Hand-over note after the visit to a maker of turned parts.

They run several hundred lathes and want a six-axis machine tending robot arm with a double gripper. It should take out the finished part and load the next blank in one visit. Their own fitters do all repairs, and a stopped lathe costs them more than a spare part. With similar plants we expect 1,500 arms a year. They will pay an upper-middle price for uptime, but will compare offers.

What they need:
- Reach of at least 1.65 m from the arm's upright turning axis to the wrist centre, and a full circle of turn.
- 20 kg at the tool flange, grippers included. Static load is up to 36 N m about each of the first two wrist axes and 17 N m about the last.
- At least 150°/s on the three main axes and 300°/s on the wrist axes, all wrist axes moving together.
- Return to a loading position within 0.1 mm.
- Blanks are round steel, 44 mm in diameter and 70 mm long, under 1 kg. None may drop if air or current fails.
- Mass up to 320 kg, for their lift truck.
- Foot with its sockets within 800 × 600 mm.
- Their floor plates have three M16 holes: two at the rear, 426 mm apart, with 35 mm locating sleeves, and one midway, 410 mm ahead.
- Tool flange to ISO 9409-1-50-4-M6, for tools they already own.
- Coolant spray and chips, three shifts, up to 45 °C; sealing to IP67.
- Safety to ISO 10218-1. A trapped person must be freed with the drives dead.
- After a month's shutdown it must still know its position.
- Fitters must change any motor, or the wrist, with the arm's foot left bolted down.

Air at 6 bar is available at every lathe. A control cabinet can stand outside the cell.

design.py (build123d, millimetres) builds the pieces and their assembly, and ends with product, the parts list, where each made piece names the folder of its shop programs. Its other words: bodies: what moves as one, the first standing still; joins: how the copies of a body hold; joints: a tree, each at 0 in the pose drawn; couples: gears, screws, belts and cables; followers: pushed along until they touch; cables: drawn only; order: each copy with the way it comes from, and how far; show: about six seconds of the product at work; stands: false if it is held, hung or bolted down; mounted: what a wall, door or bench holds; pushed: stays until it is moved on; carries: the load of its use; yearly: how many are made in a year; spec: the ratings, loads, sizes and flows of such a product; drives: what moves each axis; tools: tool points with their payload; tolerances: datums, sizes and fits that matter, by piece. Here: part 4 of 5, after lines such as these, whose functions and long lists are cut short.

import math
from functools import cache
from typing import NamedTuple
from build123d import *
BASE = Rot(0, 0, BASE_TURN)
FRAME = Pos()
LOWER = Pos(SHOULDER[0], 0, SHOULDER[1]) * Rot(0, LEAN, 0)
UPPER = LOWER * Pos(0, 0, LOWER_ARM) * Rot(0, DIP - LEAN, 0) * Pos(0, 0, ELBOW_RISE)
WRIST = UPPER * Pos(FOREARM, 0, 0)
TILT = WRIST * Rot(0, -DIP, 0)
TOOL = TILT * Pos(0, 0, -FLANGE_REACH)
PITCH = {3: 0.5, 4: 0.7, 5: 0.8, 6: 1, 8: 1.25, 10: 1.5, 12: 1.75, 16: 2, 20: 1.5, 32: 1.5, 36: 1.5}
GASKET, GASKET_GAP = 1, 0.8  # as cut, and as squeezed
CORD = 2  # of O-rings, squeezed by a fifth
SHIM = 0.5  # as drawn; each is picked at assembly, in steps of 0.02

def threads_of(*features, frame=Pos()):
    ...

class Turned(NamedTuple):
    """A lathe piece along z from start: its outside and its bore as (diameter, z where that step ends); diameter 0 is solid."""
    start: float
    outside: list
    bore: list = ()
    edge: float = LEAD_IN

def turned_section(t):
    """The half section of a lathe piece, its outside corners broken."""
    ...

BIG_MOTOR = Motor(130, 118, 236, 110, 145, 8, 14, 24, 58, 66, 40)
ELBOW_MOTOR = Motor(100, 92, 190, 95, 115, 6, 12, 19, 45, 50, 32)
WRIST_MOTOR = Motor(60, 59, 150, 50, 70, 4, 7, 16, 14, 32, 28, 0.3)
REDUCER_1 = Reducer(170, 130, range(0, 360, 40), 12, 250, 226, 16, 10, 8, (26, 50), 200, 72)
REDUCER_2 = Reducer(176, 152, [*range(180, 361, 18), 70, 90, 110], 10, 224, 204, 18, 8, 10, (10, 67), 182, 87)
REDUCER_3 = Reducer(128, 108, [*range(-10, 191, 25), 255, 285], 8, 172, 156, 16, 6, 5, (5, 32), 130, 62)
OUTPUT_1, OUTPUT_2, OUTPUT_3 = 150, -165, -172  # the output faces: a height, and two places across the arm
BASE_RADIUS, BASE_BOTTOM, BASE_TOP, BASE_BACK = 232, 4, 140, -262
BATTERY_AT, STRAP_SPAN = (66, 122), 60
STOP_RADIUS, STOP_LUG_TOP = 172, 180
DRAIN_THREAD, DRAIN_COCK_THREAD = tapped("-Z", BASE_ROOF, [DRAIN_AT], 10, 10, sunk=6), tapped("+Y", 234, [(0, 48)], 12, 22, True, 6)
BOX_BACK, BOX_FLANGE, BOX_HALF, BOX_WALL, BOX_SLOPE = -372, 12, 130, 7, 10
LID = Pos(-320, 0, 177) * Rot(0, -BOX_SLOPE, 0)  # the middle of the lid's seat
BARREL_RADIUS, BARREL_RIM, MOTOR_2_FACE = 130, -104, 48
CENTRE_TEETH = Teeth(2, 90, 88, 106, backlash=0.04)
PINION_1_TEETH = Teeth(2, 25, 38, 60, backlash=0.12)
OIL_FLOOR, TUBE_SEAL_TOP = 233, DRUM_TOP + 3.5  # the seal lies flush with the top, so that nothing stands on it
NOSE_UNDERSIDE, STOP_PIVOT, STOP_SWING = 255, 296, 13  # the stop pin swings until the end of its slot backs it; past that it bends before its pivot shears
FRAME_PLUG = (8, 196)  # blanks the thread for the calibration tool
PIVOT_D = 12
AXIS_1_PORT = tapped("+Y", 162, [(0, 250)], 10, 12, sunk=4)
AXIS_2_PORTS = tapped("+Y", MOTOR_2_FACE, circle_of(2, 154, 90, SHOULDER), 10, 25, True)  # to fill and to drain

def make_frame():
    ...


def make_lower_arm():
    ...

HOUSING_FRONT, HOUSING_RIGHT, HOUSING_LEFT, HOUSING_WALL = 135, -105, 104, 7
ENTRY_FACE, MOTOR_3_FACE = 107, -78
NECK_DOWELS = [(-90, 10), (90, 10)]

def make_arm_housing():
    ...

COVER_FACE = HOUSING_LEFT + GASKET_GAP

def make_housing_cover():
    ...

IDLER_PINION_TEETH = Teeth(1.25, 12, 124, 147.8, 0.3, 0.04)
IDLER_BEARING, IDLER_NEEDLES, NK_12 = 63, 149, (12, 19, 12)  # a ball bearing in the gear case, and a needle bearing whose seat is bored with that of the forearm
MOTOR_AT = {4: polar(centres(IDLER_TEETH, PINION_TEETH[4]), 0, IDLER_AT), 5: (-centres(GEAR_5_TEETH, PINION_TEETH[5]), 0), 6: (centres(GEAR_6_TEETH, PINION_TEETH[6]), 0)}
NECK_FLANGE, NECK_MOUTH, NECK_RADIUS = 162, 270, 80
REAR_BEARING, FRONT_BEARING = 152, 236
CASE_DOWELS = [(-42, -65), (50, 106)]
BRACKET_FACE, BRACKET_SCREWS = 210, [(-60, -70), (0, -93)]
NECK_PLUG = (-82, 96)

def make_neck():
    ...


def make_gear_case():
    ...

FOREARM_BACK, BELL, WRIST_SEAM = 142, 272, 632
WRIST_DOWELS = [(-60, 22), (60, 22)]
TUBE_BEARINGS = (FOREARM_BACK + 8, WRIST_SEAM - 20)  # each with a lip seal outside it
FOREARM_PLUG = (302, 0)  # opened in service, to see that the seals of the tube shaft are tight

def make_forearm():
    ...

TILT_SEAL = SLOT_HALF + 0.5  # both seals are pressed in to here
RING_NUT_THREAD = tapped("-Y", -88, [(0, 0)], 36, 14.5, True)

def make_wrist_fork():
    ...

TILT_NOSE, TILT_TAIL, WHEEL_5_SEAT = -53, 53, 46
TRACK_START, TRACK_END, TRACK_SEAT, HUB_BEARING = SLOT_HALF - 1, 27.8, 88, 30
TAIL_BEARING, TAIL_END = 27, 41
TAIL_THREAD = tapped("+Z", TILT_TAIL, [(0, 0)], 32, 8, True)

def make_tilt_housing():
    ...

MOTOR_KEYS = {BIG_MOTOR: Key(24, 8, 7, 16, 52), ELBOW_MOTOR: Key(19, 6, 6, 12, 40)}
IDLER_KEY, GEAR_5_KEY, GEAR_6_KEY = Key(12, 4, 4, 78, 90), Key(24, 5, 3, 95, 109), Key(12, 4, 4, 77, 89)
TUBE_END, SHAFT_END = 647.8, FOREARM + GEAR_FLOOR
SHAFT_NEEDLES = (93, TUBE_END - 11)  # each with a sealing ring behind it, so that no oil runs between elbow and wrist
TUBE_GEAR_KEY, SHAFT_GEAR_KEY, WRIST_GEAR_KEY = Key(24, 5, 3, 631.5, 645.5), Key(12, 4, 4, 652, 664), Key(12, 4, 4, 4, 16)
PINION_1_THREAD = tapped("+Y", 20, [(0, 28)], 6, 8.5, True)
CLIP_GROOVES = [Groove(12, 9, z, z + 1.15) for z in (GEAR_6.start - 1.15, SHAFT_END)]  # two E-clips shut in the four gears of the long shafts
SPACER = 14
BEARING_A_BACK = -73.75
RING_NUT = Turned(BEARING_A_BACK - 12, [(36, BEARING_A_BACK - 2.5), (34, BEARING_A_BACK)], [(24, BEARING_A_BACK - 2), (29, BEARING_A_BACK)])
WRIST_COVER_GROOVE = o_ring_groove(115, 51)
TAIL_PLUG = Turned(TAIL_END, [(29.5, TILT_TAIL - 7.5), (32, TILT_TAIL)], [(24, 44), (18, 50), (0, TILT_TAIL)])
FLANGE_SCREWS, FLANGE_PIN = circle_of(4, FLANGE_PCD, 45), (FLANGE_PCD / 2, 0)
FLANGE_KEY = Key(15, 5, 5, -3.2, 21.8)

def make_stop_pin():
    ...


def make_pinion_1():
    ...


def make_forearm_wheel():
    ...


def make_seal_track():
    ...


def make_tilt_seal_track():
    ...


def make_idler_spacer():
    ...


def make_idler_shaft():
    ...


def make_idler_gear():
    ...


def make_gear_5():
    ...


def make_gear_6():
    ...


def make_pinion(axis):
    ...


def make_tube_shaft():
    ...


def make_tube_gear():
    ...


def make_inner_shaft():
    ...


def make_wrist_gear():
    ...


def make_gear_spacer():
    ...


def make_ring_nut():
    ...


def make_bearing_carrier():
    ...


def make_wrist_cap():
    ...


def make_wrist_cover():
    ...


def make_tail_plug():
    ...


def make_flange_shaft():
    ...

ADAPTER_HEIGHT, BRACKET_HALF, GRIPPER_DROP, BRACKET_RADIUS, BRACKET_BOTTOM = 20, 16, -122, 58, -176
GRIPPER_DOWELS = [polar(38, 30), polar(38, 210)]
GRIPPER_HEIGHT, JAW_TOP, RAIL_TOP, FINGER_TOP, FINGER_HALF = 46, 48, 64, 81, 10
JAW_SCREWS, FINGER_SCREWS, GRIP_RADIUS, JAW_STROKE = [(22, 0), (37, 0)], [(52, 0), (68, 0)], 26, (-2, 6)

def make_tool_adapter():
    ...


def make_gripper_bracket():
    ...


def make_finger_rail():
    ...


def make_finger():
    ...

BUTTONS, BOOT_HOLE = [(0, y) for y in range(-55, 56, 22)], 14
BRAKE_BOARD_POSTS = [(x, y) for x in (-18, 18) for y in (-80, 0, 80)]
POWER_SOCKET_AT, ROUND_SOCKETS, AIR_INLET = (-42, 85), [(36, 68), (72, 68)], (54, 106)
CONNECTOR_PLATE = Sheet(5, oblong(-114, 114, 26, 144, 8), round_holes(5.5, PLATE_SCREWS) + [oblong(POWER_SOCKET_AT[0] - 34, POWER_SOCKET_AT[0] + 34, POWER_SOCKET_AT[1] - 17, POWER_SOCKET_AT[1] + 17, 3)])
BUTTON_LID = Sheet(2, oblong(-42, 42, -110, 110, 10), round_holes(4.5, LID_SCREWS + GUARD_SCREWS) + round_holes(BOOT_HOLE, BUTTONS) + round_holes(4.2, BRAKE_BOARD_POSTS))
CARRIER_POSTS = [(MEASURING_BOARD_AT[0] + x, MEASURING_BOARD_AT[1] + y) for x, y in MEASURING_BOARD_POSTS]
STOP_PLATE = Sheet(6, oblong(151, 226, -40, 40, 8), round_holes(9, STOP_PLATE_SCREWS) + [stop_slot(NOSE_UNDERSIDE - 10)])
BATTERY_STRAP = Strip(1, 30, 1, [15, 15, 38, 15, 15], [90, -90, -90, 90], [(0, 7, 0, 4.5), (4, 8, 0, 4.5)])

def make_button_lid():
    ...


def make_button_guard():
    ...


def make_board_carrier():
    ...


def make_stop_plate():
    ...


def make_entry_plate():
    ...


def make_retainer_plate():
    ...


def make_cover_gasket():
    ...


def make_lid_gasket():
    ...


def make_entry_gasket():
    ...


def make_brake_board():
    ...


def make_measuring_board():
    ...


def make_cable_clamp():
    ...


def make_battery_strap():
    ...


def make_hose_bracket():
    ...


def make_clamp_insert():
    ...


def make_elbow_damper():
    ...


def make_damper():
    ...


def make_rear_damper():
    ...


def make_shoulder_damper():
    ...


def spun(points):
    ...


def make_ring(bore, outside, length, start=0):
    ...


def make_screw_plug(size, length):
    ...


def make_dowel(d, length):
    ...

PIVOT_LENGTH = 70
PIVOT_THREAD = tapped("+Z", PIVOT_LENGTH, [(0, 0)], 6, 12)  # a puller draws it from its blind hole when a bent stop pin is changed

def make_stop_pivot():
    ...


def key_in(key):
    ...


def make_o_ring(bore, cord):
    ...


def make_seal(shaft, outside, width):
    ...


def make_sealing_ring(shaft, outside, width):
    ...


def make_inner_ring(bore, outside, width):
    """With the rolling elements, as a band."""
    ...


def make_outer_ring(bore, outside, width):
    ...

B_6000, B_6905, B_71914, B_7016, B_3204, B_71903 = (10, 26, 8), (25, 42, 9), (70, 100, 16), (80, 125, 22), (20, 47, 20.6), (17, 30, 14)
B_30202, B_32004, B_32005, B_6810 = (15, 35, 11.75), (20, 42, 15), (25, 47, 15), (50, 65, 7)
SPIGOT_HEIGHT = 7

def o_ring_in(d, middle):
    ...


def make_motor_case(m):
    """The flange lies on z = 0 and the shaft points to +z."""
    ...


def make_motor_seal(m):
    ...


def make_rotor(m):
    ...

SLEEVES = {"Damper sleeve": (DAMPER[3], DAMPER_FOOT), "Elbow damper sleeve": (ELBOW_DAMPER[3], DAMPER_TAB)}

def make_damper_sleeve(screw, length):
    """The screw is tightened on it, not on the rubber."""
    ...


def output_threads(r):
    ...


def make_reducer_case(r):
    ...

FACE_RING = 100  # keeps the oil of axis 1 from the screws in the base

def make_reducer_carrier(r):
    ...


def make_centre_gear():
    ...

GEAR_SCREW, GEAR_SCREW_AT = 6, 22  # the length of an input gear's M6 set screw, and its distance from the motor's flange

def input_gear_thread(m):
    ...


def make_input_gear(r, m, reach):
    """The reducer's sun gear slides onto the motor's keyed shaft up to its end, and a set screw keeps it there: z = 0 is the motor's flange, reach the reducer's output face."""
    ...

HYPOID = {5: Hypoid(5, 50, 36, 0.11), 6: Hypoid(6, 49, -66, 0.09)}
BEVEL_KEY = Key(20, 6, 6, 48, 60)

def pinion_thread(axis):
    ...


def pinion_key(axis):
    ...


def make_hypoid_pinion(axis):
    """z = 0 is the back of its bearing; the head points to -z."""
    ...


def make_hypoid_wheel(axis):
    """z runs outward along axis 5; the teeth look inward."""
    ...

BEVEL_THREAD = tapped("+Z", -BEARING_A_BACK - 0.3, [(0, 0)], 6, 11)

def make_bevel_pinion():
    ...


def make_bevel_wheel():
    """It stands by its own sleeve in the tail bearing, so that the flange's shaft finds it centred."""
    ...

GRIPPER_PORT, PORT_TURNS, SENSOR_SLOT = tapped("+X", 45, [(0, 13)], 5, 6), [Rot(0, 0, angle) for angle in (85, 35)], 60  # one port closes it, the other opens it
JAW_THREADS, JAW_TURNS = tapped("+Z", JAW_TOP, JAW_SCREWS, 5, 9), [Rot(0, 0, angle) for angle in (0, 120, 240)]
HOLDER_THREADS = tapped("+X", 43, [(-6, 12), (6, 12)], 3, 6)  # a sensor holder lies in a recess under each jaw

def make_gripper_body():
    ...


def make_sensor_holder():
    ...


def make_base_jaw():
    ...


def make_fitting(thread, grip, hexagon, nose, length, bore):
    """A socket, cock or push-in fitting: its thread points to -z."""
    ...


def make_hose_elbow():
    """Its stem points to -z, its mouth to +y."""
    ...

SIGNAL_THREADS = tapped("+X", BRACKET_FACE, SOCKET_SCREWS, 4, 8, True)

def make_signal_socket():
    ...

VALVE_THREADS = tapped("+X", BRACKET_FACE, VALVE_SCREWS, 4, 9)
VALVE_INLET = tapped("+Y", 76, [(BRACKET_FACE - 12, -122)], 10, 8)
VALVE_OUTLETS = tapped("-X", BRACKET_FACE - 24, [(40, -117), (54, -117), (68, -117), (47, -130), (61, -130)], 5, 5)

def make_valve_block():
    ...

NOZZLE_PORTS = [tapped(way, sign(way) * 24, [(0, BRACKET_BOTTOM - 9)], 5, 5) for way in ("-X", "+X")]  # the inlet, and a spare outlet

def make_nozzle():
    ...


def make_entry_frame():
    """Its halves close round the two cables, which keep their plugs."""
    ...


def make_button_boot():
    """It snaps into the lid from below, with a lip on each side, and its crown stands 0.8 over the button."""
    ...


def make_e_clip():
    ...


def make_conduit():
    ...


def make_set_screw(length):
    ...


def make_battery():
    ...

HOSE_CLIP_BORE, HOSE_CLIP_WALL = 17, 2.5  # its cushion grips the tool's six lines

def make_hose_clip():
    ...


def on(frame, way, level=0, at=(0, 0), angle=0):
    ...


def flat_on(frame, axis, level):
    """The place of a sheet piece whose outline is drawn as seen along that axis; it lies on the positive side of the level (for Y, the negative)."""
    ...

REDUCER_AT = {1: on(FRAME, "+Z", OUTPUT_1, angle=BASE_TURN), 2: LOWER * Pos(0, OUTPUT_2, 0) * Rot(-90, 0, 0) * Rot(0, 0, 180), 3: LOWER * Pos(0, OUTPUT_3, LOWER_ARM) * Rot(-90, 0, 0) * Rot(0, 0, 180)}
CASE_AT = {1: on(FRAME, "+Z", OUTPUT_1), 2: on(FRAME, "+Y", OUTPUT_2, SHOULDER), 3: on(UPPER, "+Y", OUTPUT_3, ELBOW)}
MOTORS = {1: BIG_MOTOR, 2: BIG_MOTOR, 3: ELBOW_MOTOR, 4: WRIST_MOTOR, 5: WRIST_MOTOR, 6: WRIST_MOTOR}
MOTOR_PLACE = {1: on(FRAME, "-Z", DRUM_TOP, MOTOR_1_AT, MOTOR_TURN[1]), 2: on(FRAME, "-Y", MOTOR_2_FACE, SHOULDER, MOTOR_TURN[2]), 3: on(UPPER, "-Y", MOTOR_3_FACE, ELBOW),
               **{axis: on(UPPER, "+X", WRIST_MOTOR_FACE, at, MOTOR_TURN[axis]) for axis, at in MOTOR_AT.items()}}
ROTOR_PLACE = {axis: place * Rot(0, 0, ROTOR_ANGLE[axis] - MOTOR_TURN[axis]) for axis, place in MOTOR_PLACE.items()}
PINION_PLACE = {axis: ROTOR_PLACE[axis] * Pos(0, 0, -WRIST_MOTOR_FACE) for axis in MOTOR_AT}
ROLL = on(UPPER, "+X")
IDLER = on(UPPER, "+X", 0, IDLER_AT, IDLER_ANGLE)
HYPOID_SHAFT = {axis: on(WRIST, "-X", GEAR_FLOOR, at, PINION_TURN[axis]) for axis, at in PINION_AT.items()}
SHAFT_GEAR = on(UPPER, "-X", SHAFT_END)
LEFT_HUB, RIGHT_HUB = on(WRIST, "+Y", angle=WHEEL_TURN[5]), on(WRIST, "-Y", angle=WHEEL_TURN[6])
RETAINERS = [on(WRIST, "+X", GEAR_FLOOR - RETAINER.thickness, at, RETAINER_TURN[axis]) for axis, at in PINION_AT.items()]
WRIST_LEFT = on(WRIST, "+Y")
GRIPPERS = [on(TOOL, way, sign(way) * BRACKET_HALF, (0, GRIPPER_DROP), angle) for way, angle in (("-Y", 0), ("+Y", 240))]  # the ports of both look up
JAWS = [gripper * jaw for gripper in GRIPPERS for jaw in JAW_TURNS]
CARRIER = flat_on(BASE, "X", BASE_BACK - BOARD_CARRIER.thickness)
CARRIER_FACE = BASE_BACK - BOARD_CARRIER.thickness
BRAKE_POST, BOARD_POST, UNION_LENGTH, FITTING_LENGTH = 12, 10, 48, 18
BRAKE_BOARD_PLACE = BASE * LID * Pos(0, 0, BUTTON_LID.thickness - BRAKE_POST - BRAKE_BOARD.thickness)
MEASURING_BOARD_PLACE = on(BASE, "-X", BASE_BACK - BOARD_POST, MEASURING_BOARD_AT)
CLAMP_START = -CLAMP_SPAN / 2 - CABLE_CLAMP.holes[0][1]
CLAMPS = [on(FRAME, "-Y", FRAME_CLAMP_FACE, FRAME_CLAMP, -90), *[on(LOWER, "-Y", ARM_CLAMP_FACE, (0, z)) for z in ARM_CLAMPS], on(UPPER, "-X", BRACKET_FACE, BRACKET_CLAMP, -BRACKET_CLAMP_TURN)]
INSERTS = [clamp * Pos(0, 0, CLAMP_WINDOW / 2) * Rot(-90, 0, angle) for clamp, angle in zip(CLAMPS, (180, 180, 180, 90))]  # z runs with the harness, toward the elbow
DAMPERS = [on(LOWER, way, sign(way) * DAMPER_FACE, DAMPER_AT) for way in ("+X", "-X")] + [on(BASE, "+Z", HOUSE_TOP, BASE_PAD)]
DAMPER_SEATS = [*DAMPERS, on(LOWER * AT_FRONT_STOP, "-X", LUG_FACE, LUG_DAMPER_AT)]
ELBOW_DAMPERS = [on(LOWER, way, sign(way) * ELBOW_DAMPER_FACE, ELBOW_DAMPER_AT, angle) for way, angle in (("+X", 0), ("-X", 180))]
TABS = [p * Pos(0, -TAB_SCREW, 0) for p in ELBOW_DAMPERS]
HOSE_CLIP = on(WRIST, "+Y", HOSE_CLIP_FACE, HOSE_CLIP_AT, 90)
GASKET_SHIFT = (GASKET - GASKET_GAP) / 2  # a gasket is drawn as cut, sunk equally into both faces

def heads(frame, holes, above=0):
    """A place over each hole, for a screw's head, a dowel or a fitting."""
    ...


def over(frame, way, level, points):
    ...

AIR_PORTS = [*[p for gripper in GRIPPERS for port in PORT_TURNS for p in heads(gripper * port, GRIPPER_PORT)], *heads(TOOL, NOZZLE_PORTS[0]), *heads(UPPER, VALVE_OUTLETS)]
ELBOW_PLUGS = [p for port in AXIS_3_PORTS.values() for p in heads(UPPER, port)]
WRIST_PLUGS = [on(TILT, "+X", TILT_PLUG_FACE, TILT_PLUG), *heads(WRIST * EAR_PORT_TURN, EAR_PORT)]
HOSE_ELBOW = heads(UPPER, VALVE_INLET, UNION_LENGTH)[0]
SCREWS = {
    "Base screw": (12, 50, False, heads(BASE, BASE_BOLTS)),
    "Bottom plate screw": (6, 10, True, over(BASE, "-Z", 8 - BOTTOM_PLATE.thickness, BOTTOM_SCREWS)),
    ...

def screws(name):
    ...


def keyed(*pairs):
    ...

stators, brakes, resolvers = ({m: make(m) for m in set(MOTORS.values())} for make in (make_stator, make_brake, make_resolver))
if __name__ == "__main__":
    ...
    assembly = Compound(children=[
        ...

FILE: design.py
        *[p * make_fitting(20, 8, 25, 23, 26, 13) for p in over(BASE, "-X", BOX_BACK - CONNECTOR_PLATE.thickness, ROUND_SOCKETS)],  # Round socket
        on(BASE, "-X", BOX_BACK - CONNECTOR_PLATE.thickness, AIR_INLET) * make_fitting(12, 8, 17, 15, 22, 8),  # Air inlet-1
        BASE * LID * make_button_lid(),  # Button lid-1
        BASE * LID * Pos(0, 0, BUTTON_LID.thickness) * make_button_guard(),  # Button guard-1
        BASE * LID * Pos(0, 0, GASKET_SHIFT - GASKET) * make_lid_gasket(),  # Lid gasket-1
        *[p * make_button_boot() for p in over(BASE * LID, "+Z", 0, BUTTONS)],  # Button boot
        *[p * make_ring(3, 4.2, BRAKE_POST) for p in over(BASE * LID, "-Z", BUTTON_LID.thickness, BRAKE_BOARD_POSTS)],  # Brake board post
        BRAKE_BOARD_PLACE * make_brake_board(),  # Brake release board-1
        CARRIER * make_board_carrier(),  # Board carrier-1
        *[p * make_ring(3, 4.2, BOARD_POST) for p in over(BASE, "-X", BASE_BACK, CARRIER_POSTS)],  # Measuring board post
        MEASURING_BOARD_PLACE * make_measuring_board(),  # Measuring board-1
        on(BASE, "-X", CARRIER_FACE, BATTERY_AT) * make_battery(),  # Battery-1
        on(BASE, "-X", CARRIER_FACE, BATTERY_AT) * Pos(-STRAP_SPAN / 2 - BATTERY_STRAP.holes[0][1], 0, 0) * make_battery_strap(),  # Battery strap-1
        REDUCER_AT[1] * make_reducer_carrier(REDUCER_1),  # Reducer 1 carrier-1
        CASE_AT[1] * make_reducer_case(REDUCER_1),  # Reducer 1 case-1
        CASE_AT[1] * make_centre_gear(),  # Reducer 1 centre gear-1
        CASE_AT[1] * o_ring_in(REDUCER_1.pilot, REDUCER_1.flange[1] + 6),  # Reducer 1 O-ring-1
        REDUCER_AT[1] * Pos(0, 0, 0.4 * CORD) * make_o_ring(FACE_RING, CORD),  # Reducer 1 face ring-1
        make_frame(),  # Frame-1
        on(FRAME, "-Z", TUBE_SEAL_TOP) * make_seal(64, 80, 8),  # Cable tube seal-1
        Pos(STOP_RADIUS, 0, 0) * make_stop_pin(),  # Stop pin-1
        on(FRAME, "+X", 146, (0, STOP_PIVOT)) * make_stop_pivot(),  # Stop pin pivot-1
        Pos(0, 0, NOSE_UNDERSIDE - STOP_PLATE.thickness) * make_stop_plate(),  # Stop plate-1
        *[p * make_screw_plug(10, 6.5) for p in (*heads(FRAME, AXIS_1_PORT), on(UPPER, "+X", 158, NECK_PLUG), on(UPPER, "-Z", -74, FOREARM_PLUG), *heads(FRAME, AXIS_2_PORTS))],  # Oil plug
        on(FRAME, "-Y", -142, FRAME_PLUG) * make_screw_plug(10, 6.5),  # Blanking plug-1
        *[MOTOR_PLACE[a] * make_motor_case(BIG_MOTOR) for a in (1, 2)],  # Big motor case
        *[MOTOR_PLACE[a] * stators[BIG_MOTOR] for a in (1, 2)],  # Big motor stator
        *[MOTOR_PLACE[a] * brakes[BIG_MOTOR] for a in (1, 2)],  # Big motor brake
        *[MOTOR_PLACE[a] * resolvers[BIG_MOTOR] for a in (1, 2)],  # Big motor resolver
        *[ROTOR_PLACE[a] * make_rotor(BIG_MOTOR) for a in (1, 2)],  # Big motor rotor
        *[MOTOR_PLACE[a] * o_ring_in(BIG_MOTOR.spigot, SPIGOT_HEIGHT / 2) for a in (1, 2)],  # Big motor O-ring
        *[MOTOR_PLACE[a] * make_motor_seal(BIG_MOTOR) for a in (1, 2)],  # Big motor seal
        *keyed(*[(ROTOR_PLACE[a], MOTOR_KEYS[BIG_MOTOR]) for a in (1, 2)]),  # Big motor key
        ROTOR_PLACE[1] * make_pinion_1(),  # Pinion 1-1
        heads(ROTOR_PLACE[1], PINION_1_THREAD)[0] * make_set_screw(8),  # Pinion set screw, thread lock-1
        *[heads(ROTOR_PLACE[a], input_gear_thread(MOTORS[a]))[0] * make_set_screw(GEAR_SCREW) for a in (2, 3)],  # Input gear set screw, thread lock
        CASE_AT[2] * make_reducer_case(REDUCER_2),  # Reducer 2 case-1
        REDUCER_AT[2] * make_reducer_carrier(REDUCER_2),  # Reducer 2 carrier-1
        CASE_AT[2] * o_ring_in(REDUCER_2.pilot, REDUCER_2.flange[1] + 6),  # Reducer 2 O-ring-1
        ROTOR_PLACE[2] * make_input_gear(REDUCER_2, BIG_MOTOR, MOTOR_2_FACE - OUTPUT_2),  # Reducer 2 input gear-1
        LOWER * make_lower_arm(),  # Lower arm-1
        *[p * make_damper() for p in DAMPERS[::2]],  # Damper
        DAMPERS[1] * make_rear_damper(),  # Rear damper-1
        DAMPER_SEATS[-1] * make_shoulder_damper(),  # Shoulder damper-1
        *[p * make_elbow_damper() for p in ELBOW_DAMPERS],  # Elbow damper
        *[p * make_damper_sleeve(*SLEEVES["Damper sleeve"]) for p in DAMPER_SEATS],  # Damper sleeve
        *[p * make_damper_sleeve(*SLEEVES["Elbow damper sleeve"]) for p in TABS],  # Elbow damper sleeve
        *[p * Pos(CLAMP_START, 0, 0) * make_cable_clamp() for p in CLAMPS],  # Cable clamp
        *[p * make_clamp_insert() for p in INSERTS],  # Clamp insert
        LOWER * make_conduit(),  # Conduit-1
        REDUCER_AT[3] * make_reducer_carrier(REDUCER_3),  # Reducer 3 carrier-1
        CASE_AT[3] * make_reducer_case(REDUCER_3),  # Reducer 3 case-1
        CASE_AT[3] * o_ring_in(REDUCER_3.pilot, REDUCER_3.flange[1] + 6),  # Reducer 3 O-ring-1
        ROTOR_PLACE[3] * make_input_gear(REDUCER_3, ELBOW_MOTOR, MOTOR_3_FACE - OUTPUT_3),  # Reducer 3 input gear-1
        MOTOR_PLACE[3] * make_motor_case(ELBOW_MOTOR),  # Elbow motor case-1
        MOTOR_PLACE[3] * stators[ELBOW_MOTOR],  # Elbow motor stator-1
        MOTOR_PLACE[3] * brakes[ELBOW_MOTOR],  # Elbow motor brake-1
        MOTOR_PLACE[3] * resolvers[ELBOW_MOTOR],  # Elbow motor resolver-1
        ROTOR_PLACE[3] * make_rotor(ELBOW_MOTOR),  # Elbow motor rotor-1
        MOTOR_PLACE[3] * o_ring_in(ELBOW_MOTOR.spigot, SPIGOT_HEIGHT / 2),  # Elbow motor O-ring-1
        MOTOR_PLACE[3] * make_motor_seal(ELBOW_MOTOR),  # Elbow motor seal-1
        ROTOR_PLACE[3] * key_in(MOTOR_KEYS[ELBOW_MOTOR]),  # Elbow motor key-1
        UPPER * make_arm_housing(),  # Arm housing-1
        flat_on(UPPER, "Y", COVER_FACE + GASKET_SHIFT) * make_cover_gasket(),  # Cover gasket-1
        UPPER * make_housing_cover(),  # Housing cover-1
        flat_on(UPPER, "X", ENTRY_FACE) * make_entry_plate(),  # Cable entry plate-1
        flat_on(UPPER, "X", ENTRY_FACE - GASKET + GASKET_SHIFT) * make_entry_gasket(),  # Entry gasket-1
        *[p * make_screw_plug(8, 7) for p in ELBOW_PLUGS],  # Elbow oil plug
        UPPER * make_entry_frame(),  # Entry frame-1
        UPPER * make_neck(),  # Neck-1
        *[p * make_dowel(8, 20) for p in over(UPPER, "+X", HOUSING_FRONT - 10, NECK_DOWELS)],  # Neck dowel
        UPPER * make_gear_case(),  # Gear case-1
        *[p * make_dowel(6, 16) for p in over(UPPER, "+X", HOUSING_FRONT - 8, CASE_DOWELS) + over(UPPER, "+X", WRIST_SEAM - 8, WRIST_DOWELS) + over(TOOL, "+Z", -8, [FLANGE_PIN])],  # Dowel
        flat_on(UPPER, "X", BRACKET_FACE) * make_hose_bracket(),  # Hose bracket-1
        UPPER * make_signal_socket(),  # Signal socket-1
        UPPER * make_valve_block(),  # Valve block-1
        heads(UPPER, VALVE_INLET)[0] * make_fitting(10, 6, 17, 15, UNION_LENGTH, 8),  # Hose union-1
        HOSE_ELBOW * make_hose_elbow(),  # Hose elbow-1
        *[MOTOR_PLACE[a] * make_motor_case(WRIST_MOTOR) for a in MOTOR_AT],  # Wrist motor case
        *[MOTOR_PLACE[a] * stators[WRIST_MOTOR] for a in MOTOR_AT],  # Wrist motor stator
        *[MOTOR_PLACE[a] * brakes[WRIST_MOTOR] for a in MOTOR_AT],  # Wrist motor brake
        *[MOTOR_PLACE[a] * resolvers[WRIST_MOTOR] for a in MOTOR_AT],  # Wrist motor resolver
        *[ROTOR_PLACE[a] * make_rotor(WRIST_MOTOR) for a in MOTOR_AT],  # Wrist motor rotor
        *[MOTOR_PLACE[a] * o_ring_in(WRIST_MOTOR.bore, SPIGOT_HEIGHT / 2) for a in MOTOR_AT],  # Wrist motor O-ring
        *[MOTOR_PLACE[a] * make_motor_seal(WRIST_MOTOR) for a in MOTOR_AT],  # Wrist motor seal
        PINION_PLACE[4] * make_pinion(4),  # Pinion 4-1
        PINION_PLACE[5] * make_pinion(5),  # Pinion 5-1
        PINION_PLACE[6] * make_pinion(6),  # Pinion 6-1
        IDLER * make_idler_shaft(),  # Idler shaft-1
        IDLER * make_idler_gear(),  # Idler gear-1
        IDLER * make_idler_spacer(),  # Idler spacer-1
        IDLER * Pos(0, 0, IDLER_BEARING) * make_inner_ring(*B_6000),  # Idler bearing inner-1
        IDLER * Pos(0, 0, IDLER_BEARING) * make_outer_ring(*B_6000),  # Idler bearing outer-1
        IDLER * make_ring(NK_12[0] + 0.04, *NK_12[1:], IDLER_NEEDLES),  # Idler needle bearing-1
        UPPER * make_forearm(),  # Forearm-1
        ROLL * make_forearm_wheel(),  # Forearm wheel-1
        ROLL * make_seal_track(),  # Seal track-1
        ROLL * make_ring(70.1, 80, SHIM, REAR_BEARING - SHIM),  # Forearm shim-1
        ROLL * Pos(0, 0, REAR_BEARING) * make_inner_ring(*B_71914),  # Rear forearm bearing inner-1
        ROLL * Pos(0, 0, REAR_BEARING) * make_outer_ring(*B_71914),  # Rear forearm bearing outer-1
        ROLL * Pos(0, 0, FRONT_BEARING) * make_inner_ring(*B_7016),  # Front forearm bearing inner-1
        ROLL * Pos(0, 0, FRONT_BEARING) * make_outer_ring(*B_7016),  # Front forearm bearing outer-1
        on(UPPER, "-X", NECK_MOUTH - 1) * make_seal(95, 125, 8),  # Forearm seal-1
        ROLL * make_tube_shaft(),  # Tube shaft-1
        ROLL * make_gear_5(),  # Gear 5-1
        ROLL * make_tube_gear(),  # Tube gear-1
        *keyed((ROLL, GEAR_5_KEY), (ROLL, TUBE_GEAR_KEY)),  # Tube key
        *[ROLL * Pos(0, 0, z) * make_inner_ring(*B_6905) for z in TUBE_BEARINGS],  # Tube bearing inner
        *[ROLL * Pos(0, 0, z) * make_outer_ring(*B_6905) for z in TUBE_BEARINGS],  # Tube bearing outer
        *[p * make_seal(25, 42, 7) for p in (on(UPPER, "-X", TUBE_BEARINGS[0] - 1), on(UPPER, "+X", TUBE_BEARINGS[1] + 10))],  # Tube seal
        *[ROLL * Pos(0, 0, z) * make_ring(12.04, 16, 10) for z in SHAFT_NEEDLES],  # Shaft needle bearing
        *[p * make_sealing_ring(12, 16, 3) for p in (on(UPPER, "-X", SHAFT_NEEDLES[0] + 13), on(UPPER, "+X", SHAFT_NEEDLES[1] - 3))],  # Shaft seal
        ROLL * make_inner_shaft(),  # Inner shaft-1
        ROLL * make_gear_6(),  # Gear 6-1
        *[ROLL * Pos(0, 0, groove.start + 0.025) * make_e_clip() for groove in CLIP_GROOVES],  # Shaft clip
        *[p * Pos(0, 0, z) * make_ring(12.1, 26, 1) for p, z in ((ROLL, 90.8), (ROLL, TUBE_END + 0.2), (IDLER, IDLER_PINION_TEETH.end))],  # Thrust washer
        *[p * make_wrist_gear() for p in (SHAFT_GEAR, HYPOID_SHAFT[5] * Pos(0, 0, SPACER), HYPOID_SHAFT[6])],  # Wrist gear
        *keyed((IDLER, IDLER_KEY), (ROLL, GEAR_6_KEY), (ROLL, SHAFT_GEAR_KEY), *[(HYPOID_SHAFT[a], pinion_key(a)) for a in (5, 6)]),  # Gear key
        WRIST * make_wrist_fork(),  # Wrist fork-1
        HYPOID_SHAFT[5] * make_hypoid_pinion(5),  # Hypoid pinion 5-1
        HYPOID_SHAFT[6] * make_hypoid_pinion(6),  # Hypoid pinion 6-1
        HYPOID_SHAFT[5] * make_gear_spacer(),  # Gear spacer-1
        *[p * Pos(0, 0, -B_3204[2]) * make_inner_ring(*B_3204) for p in HYPOID_SHAFT.values()],  # Pinion bearing inner
        *[p * Pos(0, 0, -B_3204[2]) * make_outer_ring(*B_3204) for p in HYPOID_SHAFT.values()],  # Pinion bearing outer
        *[p * Pos(0, 0, -65) * make_ring(16.04, 22, 12) for p in HYPOID_SHAFT.values()],  # Pinion needle bearing
        *[p * make_retainer_plate() for p in RETAINERS],  # Retainer plate
        *[p * Pos(0, 0, -1.2) * make_ring(5.3, 15, 1.2) for p in SCREWS["End screw, thread lock"][3]],  # End washer
        LEFT_HUB * make_hypoid_wheel(5),  # Hypoid wheel 5-1
        RIGHT_HUB * make_hypoid_wheel(6),  # Hypoid wheel 6-1
        LEFT_HUB * make_ring(25.1, 35, SHIM, 60 - SHIM),  # Left wheel shim-1
        *[p * make_ring(20.1, 28, SHIM) for p in (*[s * Pos(0, 0, -B_3204[2] - SHIM) for s in HYPOID_SHAFT.values()], RIGHT_HUB * Pos(0, 0, 47))],  # Hypoid shim
        RIGHT_HUB * make_bevel_pinion(),  # Bevel pinion-1
        RIGHT_HUB * Pos(0, 0, 32 - SHIM) * make_ring(20.1, 26, SHIM),  # Bevel pinion shim-1
        RIGHT_HUB * key_in(BEVEL_KEY),  # Bevel key-1
        RIGHT_HUB * make_ring(6.4, 18, 1.6, -BEARING_A_BACK),  # Bevel washer-1
        RIGHT_HUB * Pos(0, 0, 62) * make_inner_ring(*B_30202),  # Wheel bearing inner-1
        RIGHT_HUB * Pos(0, 0, 62) * make_outer_ring(*B_30202),  # Wheel bearing outer-1
        RIGHT_HUB * Pos(0, 0, 32) * make_inner_ring(*B_32004),  # Right tilt bearing inner-1
        RIGHT_HUB * Pos(0, 0, 32) * make_outer_ring(*B_32004),  # Right tilt bearing outer-1
        LEFT_HUB * Pos(0, 0, 60) * make_inner_ring(*B_32005),  # Left tilt bearing inner-1
        LEFT_HUB * Pos(0, 0, 60) * make_outer_ring(*B_32005),  # Left tilt bearing outer-1
        on(WRIST, "-Y") * make_bearing_carrier(),  # Bearing carrier-1
        RIGHT_HUB * Pos(0, 0, HUB_BEARING) * make_inner_ring(*B_6810),  # Hub bearing inner-1
        RIGHT_HUB * Pos(0, 0, HUB_BEARING) * make_outer_ring(*B_6810),  # Hub bearing outer-1
        on(WRIST, "-Y", -TILT_SEAL) * make_seal(95, 110, 6),  # Right tilt seal-1

        on(WRIST, "+Y", TILT_SEAL) * make_seal(95, 115, 6),  # Left tilt seal-1
        WRIST_LEFT * make_ring_nut(),  # Ring nut-1
        WRIST_LEFT * make_wrist_cap(),  # Wrist cap-1
        WRIST_LEFT * make_wrist_cover(),  # Wrist cover-1
        WRIST_LEFT * o_ring_in(WRIST_COVER_GROOVE.outside, (WRIST_COVER_GROOVE.start + WRIST_COVER_GROOVE.end) / 2),  # Wrist cover O-ring-1
        HOSE_CLIP * make_hose_clip(),  # Hose clip-1
        TILT * make_tilt_housing(),  # Tilt housing-1
        *[on(TILT, way) * make_tilt_seal_track() for way in ("-Y", "+Y")],  # Tilt seal track
        *[p * make_screw_plug(8, 7) for p in WRIST_PLUGS],  # Wrist oil plug
        TILT * make_ring(20.04, 28, 16, TILT_NOSE + 6),  # Flange needle bearing-1
        TILT * Pos(0, 0, TILT_NOSE + 1) * make_seal(20, 28, 4),  # Flange seal-1
        TILT * Pos(0, 0, TAIL_BEARING) * make_inner_ring(*B_71903),  # Flange bearing inner-1
        TILT * Pos(0, 0, TAIL_BEARING) * make_outer_ring(*B_71903),  # Flange bearing outer-1
        TILT * Pos(0, 0, TAIL_BEARING - SHIM) * make_ring(25, 29.9, SHIM),  # Bevel wheel shim-1
        TILT * make_ring(6.6, 22, 2, TAIL_END),  # Flange washer-1
        TILT * make_tail_plug(),  # Tail plug-1
        TILT * make_flange_shaft(),  # Tool flange-1
        TILT * key_in(FLANGE_KEY),  # Flange key-1
        TILT * make_bevel_wheel(),  # Bevel wheel-1
        TOOL * make_tool_adapter(),  # Tool adapter-1
        TOOL * make_gripper_bracket(),  # Gripper bracket-1
        *[on(TOOL, "+Y", -BRACKET_HALF - 6.5, (x, z + GRIPPER_DROP)) * make_dowel(5, 45) for x, z in GRIPPER_DOWELS],  # Gripper dowel
        *[g * make_gripper_body() for g in GRIPPERS],  # Gripper body
        *[j * make_sensor_holder() for j in JAWS],  # Sensor holder
        *[j * make_base_jaw() for j in JAWS],  # Base jaw
        *[j * make_finger_rail() for j in JAWS],  # Finger rail
        *[j * make_finger() for j in JAWS],  # Finger
        *[j * Pos(GRIP_RADIUS, 0, FINGER_TOP - 10) * make_dowel(8, 30) for j in JAWS],  # Finger pin
        *[p * make_fitting(5, 4, 10, 9, FITTING_LENGTH, 3) for p in AIR_PORTS],  # Air fitting
        TOOL * make_nozzle(),  # Blow off nozzle-1
        heads(TOOL, NOZZLE_PORTS[1])[0] * make_fitting(5, 4, 10, 9, FITTING_LENGTH, 3),  # Spare air fitting-1
        GRIPPERS[1] * spun(turned_section(Turned(FINGER_TOP, [(2 * GRIP_RADIUS - 8, FINGER_TOP + 70)]))),  # Workpiece-1
        *screws("Base screw"),  # Base screw
        *screws("Bottom plate screw"),  # Bottom plate screw
        *screws("Box screw"),  # Box screw
        *screws("Connector plate screw, thread lock"),  # Connector plate screw, thread lock
        *screws("Power socket screw, thread lock"),  # Power socket screw, thread lock
        *screws("Lid screw, thread lock"),  # Lid screw, thread lock
        *screws("Guard screw, thread lock"),  # Guard screw, thread lock
        *screws("Carrier screw"),  # Carrier screw
        *screws("Transit screw"),  # Transit screw
        *screws("Base earth screw"),  # Base earth screw
        *screws("Arm earth screw"),  # Arm earth screw
        *screws("Strap screw"),  # Strap screw
        *screws("Brake board screw, thread lock"),  # Brake board screw, thread lock
        *screws("Measuring board screw"),  # Measuring board screw
        *screws("Reducer 1 screw"),  # Reducer 1 screw
        *screws("Reducer 2 screw"),  # Reducer 2 screw
        *screws("Reducer 3 screw"),  # Reducer 3 screw
        *screws("Big motor screw"),  # Big motor screw
        *screws("Elbow motor screw, thread lock"),  # Elbow motor screw, thread lock
        *screws("Wrist motor screw"),  # Wrist motor screw
        *screws("Stop plate screw, thread lock"),  # Stop plate screw, thread lock
        *screws("Shoulder screw, class 10.9"),  # Shoulder screw, class 10.9
        *screws("Elbow screw"),  # Elbow screw
        *screws("Clamp screw"),  # Clamp screw
        *screws("Bracket clamp screw, thread lock"),  # Bracket clamp screw, thread lock
        *screws("Damper screw, thread lock"),  # Damper screw, thread lock
        *screws("Elbow damper screw, thread lock"),  # Elbow damper screw, thread lock
        *screws("Cover screw"),  # Cover screw
        *screws("Entry plate screw"),  # Entry plate screw
        *screws("Entry frame screw, thread lock"),  # Entry frame screw, thread lock
        *screws("Neck screw"),  # Neck screw
        *screws("Gear case screw"),  # Gear case screw
        *screws("Hose bracket screw, thread lock"),  # Hose bracket screw, thread lock
        *screws("Fitting screw"),  # Fitting screw
        *screws("Forearm wheel screw, thread lock"),  # Forearm wheel screw, thread lock
        *screws("Wrist screw"),  # Wrist screw
        *screws("Retainer screw, thread lock"),  # Retainer screw, thread lock
        *screws("End screw, thread lock"),  # End screw, thread lock
        *screws("Flange screw, thread lock"),  # Flange screw, thread lock
        *screws("Bevel screw, thread lock"),  # Bevel screw, thread lock
        *screws("Hypoid wheel screw, thread lock"),  # Hypoid wheel screw, thread lock
        *screws("Wrist cover screw"),  # Wrist cover screw
        *screws("Hose clip screw"),  # Hose clip screw
        *screws("Adapter screw"),  # Adapter screw
        *screws("Bracket screw"),  # Bracket screw
        *screws("Nozzle screw"),  # Nozzle screw
        *screws("Gripper screw"),  # Gripper screw
        *screws("Sensor holder screw"),  # Sensor holder screw
        *screws("Rail screw"),  # Rail screw
        *screws("Finger screw"),  # Finger screw
    ])


# ---------------------------------------------------------------- the product
def many(name, count, first=1):
    return [f"{name}-{k}" for k in range(first, first + count)]


def one(*names):
    return [f"{name}-1" for name in names]


def every(*names):
    return [copy for name in names for copy in many(name, len(SCREWS[name][3]))]


def made(material, finish, **more):
    return {"material": material, "finish": finish, **more}


def bought(name, grams, finish="steel", material="bearing steel 100Cr6", **more):
    return {"bought": name, "grams": grams, "finish": finish, "material": material, **more}


def thread(d, start, end, male):
    return {"male": male, "d": d, "pitch": PITCH[d], "from": [0, 0, start], "to": [0, 0, end]}


WHITE, DARK, IRON, ALLOY, GEAR_STEEL = "#ecece8 paint", "#2b2c2e paint", "ductile iron", "aluminium A356", "case-hardening steel 16MnCr5"
MADE = {
    **{name: made(IRON, WHITE) for name in ("Base", "Frame", "Lower arm")},
    **{name: made(ALLOY, WHITE) for name in ("Arm housing", "Housing cover", "Neck", "Forearm")},
    "Wrist fork": made(ALLOY, WHITE, threads=threads_of(RING_NUT_THREAD)),
    "Tilt housing": made(IRON, WHITE, threads=threads_of(TAIL_THREAD)),
    "Gear case": made(ALLOY, "aluminium"),
    "Connector box": made(ALLOY, DARK),
    **{name: made(GEAR_STEEL, "steel") for name in ("Pinion 1", "Pinion 4", "Pinion 5", "Pinion 6", "Idler shaft", "Idler gear", "Forearm wheel", "Gear 5", "Gear 6", "Tube gear", "Wrist gear")},
    **{name: made("steel C45", "steel") for name in ("Tube shaft", "Gear spacer", "Idler spacer", "Seal track")},
    "Cable tube": made("steel C45", "chrome"),
    "Tilt seal track": made("stainless steel 420", "steel"),
    "Retainer plate": made("structural steel S355", "steel"),
    "Bearing carrier": made("aluminium 6061-T6", "aluminium"),
    "Inner shaft": made("hardened shaft steel", "steel"),
    "Tool flange": made("alloy steel 42CrMo4", "steel"),
    "Stop pin": made("alloy steel 42CrMo4", "zinc steel"),
    "Ring nut": made("steel C45", "blackened steel", threads=[thread(36, RING_NUT.start, RING_NUT.outside[0][1], True)]),
    "Tail plug": made("steel C45", "zinc steel", threads=[thread(32, TAIL_PLUG.outside[0][1], TILT_TAIL, True)]),
    **{name: made("aluminium 6061-T6", WHITE) for name in ("Wrist cap", "Wrist cover")},
    **{name: made("aluminium 6061-T6", "#232426 paint") for name in ("Tool adapter", "Gripper bracket")},
    "Finger rail": made("aluminium 7075-T6", "#8e8f90 paint"),
    "Finger": made("steel C45", "#8e8f90 paint"),
    **{name: made("mild steel S235", "zinc steel") for name in ("Bottom plate", "Board carrier", "Stop plate", "Cable clamp", "Battery strap")},
    **{name: made("mild steel S235", DARK) for name in ("Connector plate", "Button lid", "Button guard")},
    **{name: made("mild steel S235", WHITE) for name in ("Cable entry plate", "Hose bracket")},
    **{name: made("rubber NBR", "black rubber") for name in ("Cover gasket", "Box gasket", "Plate gasket", "Lid gasket", "Entry gasket", "Clamp insert")},
    **{name: made("rubber", "black rubber") for name in ("Damper", "Rear damper", "Shoulder damper")},
    "Elbow damper": made("rubber", "#9a9a98 rubber"),
    **{name: made("FR4", "green plastic") for name in ("Brake release board", "Measuring board")},
}
MOTOR_UNITS = {"Big motor": ("AC servomotor 130 frame 3.8 kW 4500 rpm, 12 N m at standstill, with resolver and 24 V brake 16 N m", (2900, 3900, 2600, 1100, 200)),
               "Elbow motor": ("AC servomotor 100 frame 1.5 kW 4500 rpm, 4 N m at standstill, with resolver and 24 V brake 7 N m", (1400, 1800, 1100, 600, 150)),
               "Wrist motor": ("AC servomotor 60 frame 0.5 kW 5000 rpm, 1.3 N m at standstill, with resolver and 24 V brake 1.5 N m", (450, 600, 450, 250, 80))}
MOTOR_PARTS = ("case", "stator", "rotor", "brake", "resolver")
RATIO = {1: 36.75 * CENTRE_TEETH.count / PINION_1_TEETH.count, 2: 145.61, 3: 126}
REDUCER_UNITS = {1: "hollow cycloidal reducer RV-120C 36.75:1, 1176 N m, with main bearings for 3920 N m", 2: "cycloidal reducer RV-125N 145.61:1, 1225 N m, with main bearings", 3: "cycloidal reducer RV-42N 126:1, 412 N m, with main bearings"}
BEARINGS = {"Idler bearing": ("ball bearing 6000 10x26x8", 19), "Rear forearm bearing": ("angular contact ball bearing 71914 AC 70x100x16", 340), "Front forearm bearing": ("angular contact ball bearing 7016 AC 80x125x22", 850),
            "Tube bearing": ("ball bearing 6905 2RS 25x42x9", 42), "Pinion bearing": ("double row angular contact bearing 3204 20x47x20.6", 160), "Flange bearing": ("matched pair of angular contact ball bearings 71903 17x30x14", 36),
            "Hub bearing": ("ball bearing 6810 50x65x7", 52), "Wheel bearing": ("taper roller bearing 30202 15x35x11.75", 55), "Right tilt bearing": ("taper roller bearing 32004 20x42x15", 100), "Left tilt bearing": ("taper roller bearing 32005 25x47x15", 115)}
GRIPPER_UNIT = "three-jaw centric gripper, double-acting pneumatic cylinder with wedge and grip-keeping spring, size 80, 6 bar, 1000 N, 8 mm stroke, with position sensor"
BEVEL_UNIT = "straight bevel gear set module 2, 16:24, hardened and lapped"
RUBBER, PLASTIC, BRASS = ("black rubber", "rubber NBR"), ("black plastic", "PA6"), ("brass", "brass C360")
BOUGHT = {
    **{f"{motor} {part}": bought(name, g, {"case": WHITE, "stator": "copper"}.get(part, "steel"), "aluminium 6061-T6" if part == "case" else "steel C45") for motor, (name, grams) in MOTOR_UNITS.items() for part, g in zip(MOTOR_PARTS, grams)},
    **{f"Reducer {k} case": bought(REDUCER_UNITS[k], g, WHITE) for k, g in ((1, 9200), (2, 6500), (3, 2800))},
    **{f"Reducer {k} carrier": bought(REDUCER_UNITS[k], g, threads=threads_of(output_threads(r))) for k, r, g in ((1, REDUCER_1, 9300), (2, REDUCER_2, 7400), (3, REDUCER_3, 3500))},
    "Reducer 1 centre gear": bought(REDUCER_UNITS[1], 2500), **{f"Reducer {k} input gear": bought(REDUCER_UNITS[k], g, threads=threads_of(input_gear_thread(MOTORS[k]))) for k, g in ((2, 650), (3, 280))},
    "Input gear set screw, thread lock": {"bought": f"ISO4026 M6x{GEAR_SCREW}"},
    **{f"{name} O-ring": {"bought": f"ORING {d - 1.6 * CORD:g}x{CORD}"} for name, d in (("Reducer 1", REDUCER_1.pilot), ("Reducer 2", REDUCER_2.pilot), ("Reducer 3", REDUCER_3.pilot),
                                                                                     ("Big motor", BIG_MOTOR.spigot), ("Elbow motor", ELBOW_MOTOR.spigot), ("Wrist motor", WRIST_MOTOR.bore), ("Wrist cover", WRIST_COVER_GROOVE.outside))},
    "Reducer 1 face ring": {"bought": f"ORING {FACE_RING}x{CORD}"}, "Shaft clip": {"bought": "DIN6799 9"}, "Pinion set screw, thread lock": {"bought": "ISO4026 M6x8"},
    **{name: bought(f"shim ring {size}x{SHIM}", g, material="spring steel") for name, size, g in (("Forearm shim", "70x80", 4.6), ("Left wheel shim", "25x35", 1.8), ("Hypoid shim", "20x28", 1.2),
                                                                                                    ("Bevel pinion shim", "20x26", 0.8), ("Bevel wheel shim", "25x30", 0.8))},
    **{name: bought(f"spacer sleeve for M{screw}, {length:g} long", g, "zinc steel", "mild steel S235") for (name, (screw, length)), g in zip(SLEEVES.items(), (2.8, 0.6))},
    "Cable transit": bought("split cable entry frame 147x58 with rubber grommets, IP67, with strain relief", 140, *PLASTIC),
    "Entry frame": bought("split cable entry frame 74x50 with two slit rubber grommets, IP67, with strain relief", 45, "#dcdcd8 plastic", "PA6"),
    "Conduit": bought("slit corrugated conduit NW 17, cut to length", 35, *PLASTIC),
    "Earth washer": bought("conical spring washer DIN 6796 M5, pressed flat", 0.7, "zinc steel", "spring steel"),
    "Earth lug": bought("toothed ring terminal M5 for 6 mm2", 2, "zinc steel", "copper"),
    "Button boot": bought(f"push button sealing boot for a {BOOT_HOLE} mm hole", 0.6, *RUBBER),
    **{f"{name} {ring}": bought(unit, grams / 2) for name, (unit, grams) in BEARINGS.items() for ring in ("inner", "outer")},
    "Shaft needle bearing": bought("needle bearing HK1210 12x16x10", 5), "Pinion needle bearing": bought("needle bearing HK1612 16x22x12", 12), "Flange needle bearing": bought("needle bearing NK20/16 20x28x16", 27),
    "Idler needle bearing": bought("needle bearing NK12/12 12x19x12", 12), "Thrust washer": bought("thrust washer AS1226 12x26x1", 3),
    **{name: bought(f"radial shaft seal {size} NBR", g, *RUBBER) for name, size, g in (("Cable tube seal", "with dust lip 64x80x8", 18), ("Forearm seal", "95x125x8", 50), ("Right tilt seal", "95x110x6", 20), ("Left tilt seal", "95x115x6", 26), ("Flange seal", "20x28x4", 2),
                                                                                       ("Tube seal", "25x42x7", 12), ("Shaft seal", "12x16x3", 0.6))},
    **{f"{name} seal": bought(f"radial shaft seal {m.shaft}x{m.seal}x{SPIGOT_HEIGHT} FKM", g, "black rubber", "rubber FKM")
       for name, m, g in (("Big motor", BIG_MOTOR, 11), ("Elbow motor", ELBOW_MOTOR, 8), ("Wrist motor", WRIST_MOTOR, 6))},
    **{f"Hypoid pinion {a}": bought(f"hypoid gear set {h.pinion}:{h.wheel}, hardened and lapped", 190, threads=threads_of(pinion_thread(a))) for a, h in HYPOID.items()},
    **{f"Hypoid wheel {a}": bought(f"hypoid gear set {h.pinion}:{h.wheel}, hardened and lapped", 750) for a, h in HYPOID.items()},
    "Bevel pinion": bought(BEVEL_UNIT, 150, threads=threads_of(BEVEL_THREAD)), "Bevel wheel": bought(BEVEL_UNIT, 150),
    **{name: bought(f"parallel key DIN 6885 {size}", g, material="steel C45") for name, size, g in (("Big motor key", "8x7x36", 15), ("Elbow motor key", "6x6x28", 8), ("Tube key", "5x3x14", 2), ("Gear key", "4x4x12", 1.5), ("Bevel key", "6x6x12", 3), ("Flange key", "5x5x25", 5))},
    **{name: {"bought": f"ISO2338 {size}"} for name, size in (("Neck dowel", "8x20"), ("Dowel", "6x16"), ("Gripper dowel", "5x45"), ("Finger pin", "8x30"))},
    "Stop pin pivot": bought(f"hardened dowel pin with internal thread ISO 8735 {PIVOT_D}x{PIVOT_LENGTH}", 59, threads=threads_of(PIVOT_THREAD)),
    **{name: bought(f"washer {size}", g, "zinc steel", "mild steel S235") for name, size, g in (("End washer", "ISO 7093 M5", 1.5), ("Bevel washer", "ISO 7093 M6", 2.8), ("Flange washer", "ISO 7094 M6", 5.4))},
    "Brake board post": {"bought": f"STANDOFF M3x{BRAKE_POST}"}, "Measuring board post": {"bought": f"STANDOFF M3x{BOARD_POST}"},
    **{name: bought("screw plug M10 with seal", 10, "zinc steel", "steel C45", threads=[thread(10, 0, -6.5, True)]) for name in ("Oil plug", "Blanking plug")},
    **{name: bought("screw plug M8 with seal", 6, "zinc steel", "steel C45", threads=[thread(8, 0, -7, True)]) for name in ("Elbow oil plug", "Wrist oil plug")},
    "Power socket": bought("modular rectangular connector size 10, 20 contacts 16 A 500 V and 12 contacts 10 A, keyed", 220, DARK, "aluminium A380"),
    "Round socket": bought("round connector M20, 12 contacts, keyed", 45, "blackened steel", "brass C360", threads=[thread(20, 0, -8, True)]),
    "Air inlet": bought("push-in bulkhead fitting M12 for 8 mm tube", 25, *BRASS, threads=[thread(12, 0, -8, True)]),
    "Drain fitting": bought("push-in fitting M10 for 8 mm oil tube", 18, *BRASS, threads=[thread(10, 0, -6, True)]),
    "Drain cock": bought("oil drain valve M12 with cap, for 8 mm tube", 35, *BRASS, threads=[thread(12, 0, -DRAIN_COCK_THREAD.depth, True)]),
    "Hose union": bought("push-in swivel fitting M10 for 8 mm tube", 25, *BRASS, threads=[thread(10, 0, -6, True)]),
    "Hose elbow": bought("push-in stem elbow for 8 mm tube", 6, "#23407c plastic", "acetal (POM)"),
    "Air fitting": bought("push-in fitting M5 for 6 mm tube", 5, "#2f6fd6 plastic", "acetal (POM)", threads=[thread(5, 0, -4, True)]),
    "Spare air fitting": bought("self-sealing push-in fitting M5 for 6 mm tube", 6, "#2f6fd6 plastic", "acetal (POM)", threads=[thread(5, 0, -4, True)]),
    "Signal socket": bought("angled signal connector, 19 contacts, keyed", 90, "#1d1e20 paint", "aluminium A380", threads=threads_of(SIGNAL_THREADS)),
    "Hose clip": bought(f"cushioned P-clip {HOSE_CLIP_BORE} mm", 8, "zinc steel", "mild steel S235"),
    "Battery": bought("resolver backup battery pack, lithium primary, 3.6 V 5.2 Ah with fuse, blocking diode, lead and plug", 55, "blue plastic", "PVC"),
    "Valve block": bought("block of two bistable solenoid valves 5/2 and one 3/2, with a check valve at its inlet, 24 V 1 W, 6 bar", 140, "aluminium", "aluminium 6061-T6", threads=threads_of(VALVE_THREADS, VALVE_INLET, VALVE_OUTLETS)),
    "Blow off nozzle": bought("flat air nozzle 36 mm, 6 bar", 80, "#3a3b3d paint", "aluminium 6061-T6", threads=threads_of(*NOZZLE_PORTS)),
    "Gripper body": bought(GRIPPER_UNIT, 680, "#a8906a paint", "aluminium 7075-T6",
                           threads=[t for holes, turns in ((GRIPPER_PORT, PORT_TURNS), (HOLDER_THREADS, JAW_TURNS)) for place in turns for t in threads_of(holes, frame=place)]),
    "Sensor holder": bought("sensor bracket for a centric gripper of size 80", 3, *PLASTIC),
    "Base jaw": bought(GRIPPER_UNIT, 40, "blackened steel", threads=threads_of(JAW_THREADS)),
    "Workpiece": bought("sawn steel blank 44 x 70", 835, material="steel C45", prop=True),
    **{name: {"bought": f"{'ISO7380' if button else 'ISO4762'} M{size}x{length}", "finish": "zinc steel"} for name, (size, length, button, _) in SCREWS.items()},
}
MOTOR_NAME = {1: ("Big motor", 1), 2: ("Big motor", 2), 3: ("Elbow motor", 1), 4: ("Wrist motor", 1), 5: ("Wrist motor", 2), 6: ("Wrist motor", 3)}


def motor(axis, *parts):
    name, k = MOTOR_NAME[axis]
    return [f"{name} {part}-{k}" for part in parts]


def stator_side(*axes):
    return [copy for axis in axes for copy in motor(axis, "case", "stator", "brake", "resolver", "O-ring", "seal")]


def rings(name, k=1):
    return [f"{name} inner-{k}", f"{name} outer-{k}"]


PINS_IN_NECK, PINS_IN_FOREARM = many("Neck dowel", 2) + many("Dowel", 2), many("Dowel", 2, 3)
BODIES = {
    "base": one("Base"),
    "frame": [*one("Frame", "Reducer 1 case", "Reducer 1 O-ring", "Cable tube seal", "Stop pin pivot", "Stop plate", "Oil plug", "Blanking plug", "Reducer 2 case", "Reducer 2 O-ring", "Cable clamp", "Clamp insert"), *many("Oil plug", 2, 4), *stator_side(1, 2),
              *every("Reducer 1 screw", "Reducer 2 screw", "Big motor screw", "Stop plate screw, thread lock"), *many("Clamp screw", 2)],
    "stop pin": one("Stop pin"),
    "centre gear": one("Reducer 1 centre gear"),
    "rotor 1": [*motor(1, "rotor", "key"), "Pinion 1-1", "Pinion set screw, thread lock-1"],
    "rotor 2": [*motor(2, "rotor", "key"), "Reducer 2 input gear-1", "Input gear set screw, thread lock-1"],
    "lower arm": [*one("Lower arm", "Reducer 2 carrier", "Reducer 3 carrier", "Damper", "Rear damper", "Shoulder damper", "Conduit"), *[f"{name}-{k}" for name in ("Damper sleeve", "Damper screw, thread lock") for k in (1, 2, 4)],
                  *many("Elbow damper", 2), *many("Elbow damper sleeve", 2), *many("Cable clamp", 2, 2), *many("Clamp insert", 2, 2), *many("Clamp screw", 4, 3),
                  *every("Shoulder screw, class 10.9", "Elbow screw", "Elbow damper screw, thread lock")],
    "arm housing": [*one("Arm housing", "Reducer 3 case", "Reducer 3 O-ring", "Cover gasket", "Housing cover", "Cable entry plate", "Entry gasket", "Entry frame", "Arm earth screw", "Neck", "Gear case", "Hose bracket", "Signal socket", "Valve block", "Hose union", "Hose elbow",
                         "Rear forearm bearing outer", "Front forearm bearing outer", "Forearm seal", "Idler bearing outer", "Idler needle bearing"), "Oil plug-2", "Earth lug-2", "Earth washer-2", "Cable clamp-4", "Clamp insert-4",
                    *stator_side(3, 4, 5, 6), *many("Air fitting", 5, 6), *many("Elbow oil plug", 2), *PINS_IN_NECK,
                    *every("Bracket clamp screw, thread lock", "Reducer 3 screw", "Elbow motor screw, thread lock", "Wrist motor screw", "Cover screw", "Entry plate screw", "Entry frame screw, thread lock", "Neck screw", "Gear case screw", "Hose bracket screw, thread lock", "Fitting screw")],
    "rotor 3": [*motor(3, "rotor", "key"), "Reducer 3 input gear-1", "Input gear set screw, thread lock-2"],
    **{f"rotor {a}": [*motor(a, "rotor"), f"Pinion {a}-1"] for a in MOTOR_AT},
    "idler": [*one("Idler shaft", "Idler gear", "Idler spacer", "Gear key", "Idler bearing inner"), "Thrust washer-3"],
    "forearm": [*one("Forearm", "Forearm wheel", "Seal track", "Forearm shim", "Rear forearm bearing inner", "Front forearm bearing inner", "Wrist fork", "Wheel bearing outer", "Left tilt bearing outer", "Right tilt seal", "Left tilt seal",
                     "Bearing carrier", "Hub bearing outer", "Ring nut", "Wrist cap", "Wrist cover", "Wrist cover O-ring", "Hose clip"), "Oil plug-3", "Wrist oil plug-2", *PINS_IN_FOREARM, *many("Tube bearing outer", 2), *many("Pinion bearing outer", 2), *many("Pinion needle bearing", 2),
                *many("Tube seal", 2), *many("Retainer plate", 2), *every("Forearm wheel screw, thread lock", "Wrist screw", "Retainer screw, thread lock", "Wrist cover screw", "Hose clip screw")],
    "tube shaft": [*one("Tube shaft", "Gear 5", "Tube gear"), *many("Tube key", 2), *many("Tube bearing inner", 2), *many("Shaft needle bearing", 2), *many("Shaft seal", 2)],
    "inner shaft": [*one("Inner shaft", "Gear 6", "Wrist gear"), *many("Gear key", 2, 2), *many("Thrust washer", 2), *many("Shaft clip", 2)],
    "pinion shaft 5": [*one("Hypoid pinion 5", "Hypoid shim", "Gear spacer", "Pinion bearing inner", "End washer", "End screw, thread lock"), "Wrist gear-2", "Gear key-4"],
    "pinion shaft 6": ["Hypoid pinion 6-1", "Hypoid shim-2", "Pinion bearing inner-2", "End washer-2", "End screw, thread lock-2", "Wrist gear-3", "Gear key-5"],
    "tilt housing": [*one("Tilt housing", "Hypoid wheel 5", "Left wheel shim", "Left tilt bearing inner", "Hub bearing inner", "Right tilt bearing outer", "Wrist oil plug", "Flange needle bearing", "Flange seal", "Flange bearing outer",
                          "Bevel wheel shim", "Tail plug"), *many("Tilt seal track", 2), *every("Hypoid wheel screw, thread lock")],
    "bevel shaft": one("Bevel pinion", "Bevel pinion shim", "Hypoid wheel 6", "Bevel key", "Bevel washer", "Bevel screw, thread lock", "Wheel bearing inner", "Right tilt bearing inner") + ["Hypoid shim-3"],
    "tool": [*one("Tool flange", "Flange key", "Bevel wheel", "Flange bearing inner", "Tool adapter", "Gripper bracket", "Blow off nozzle", "Spare air fitting", "Workpiece", "Flange washer", "Flange screw, thread lock"), "Dowel-5",
             *many("Gripper dowel", 2), *many("Gripper body", 2), *many("Sensor holder", 6), *many("Air fitting", 5), *every("Adapter screw", "Bracket screw", "Nozzle screw", "Gripper screw", "Sensor holder screw")],
    **{f"jaw {k}": [f"{name}-{k}" for name in ("Base jaw", "Finger rail", "Finger", "Finger pin")] + many("Rail screw", 2, 2 * k - 1) + many("Finger screw", 2, 2 * k - 1) for k in range(1, 7)},
}
DAMPER_COPIES = ["Damper-1", "Rear damper-1", "Damper-2", "Shoulder damper-1"]
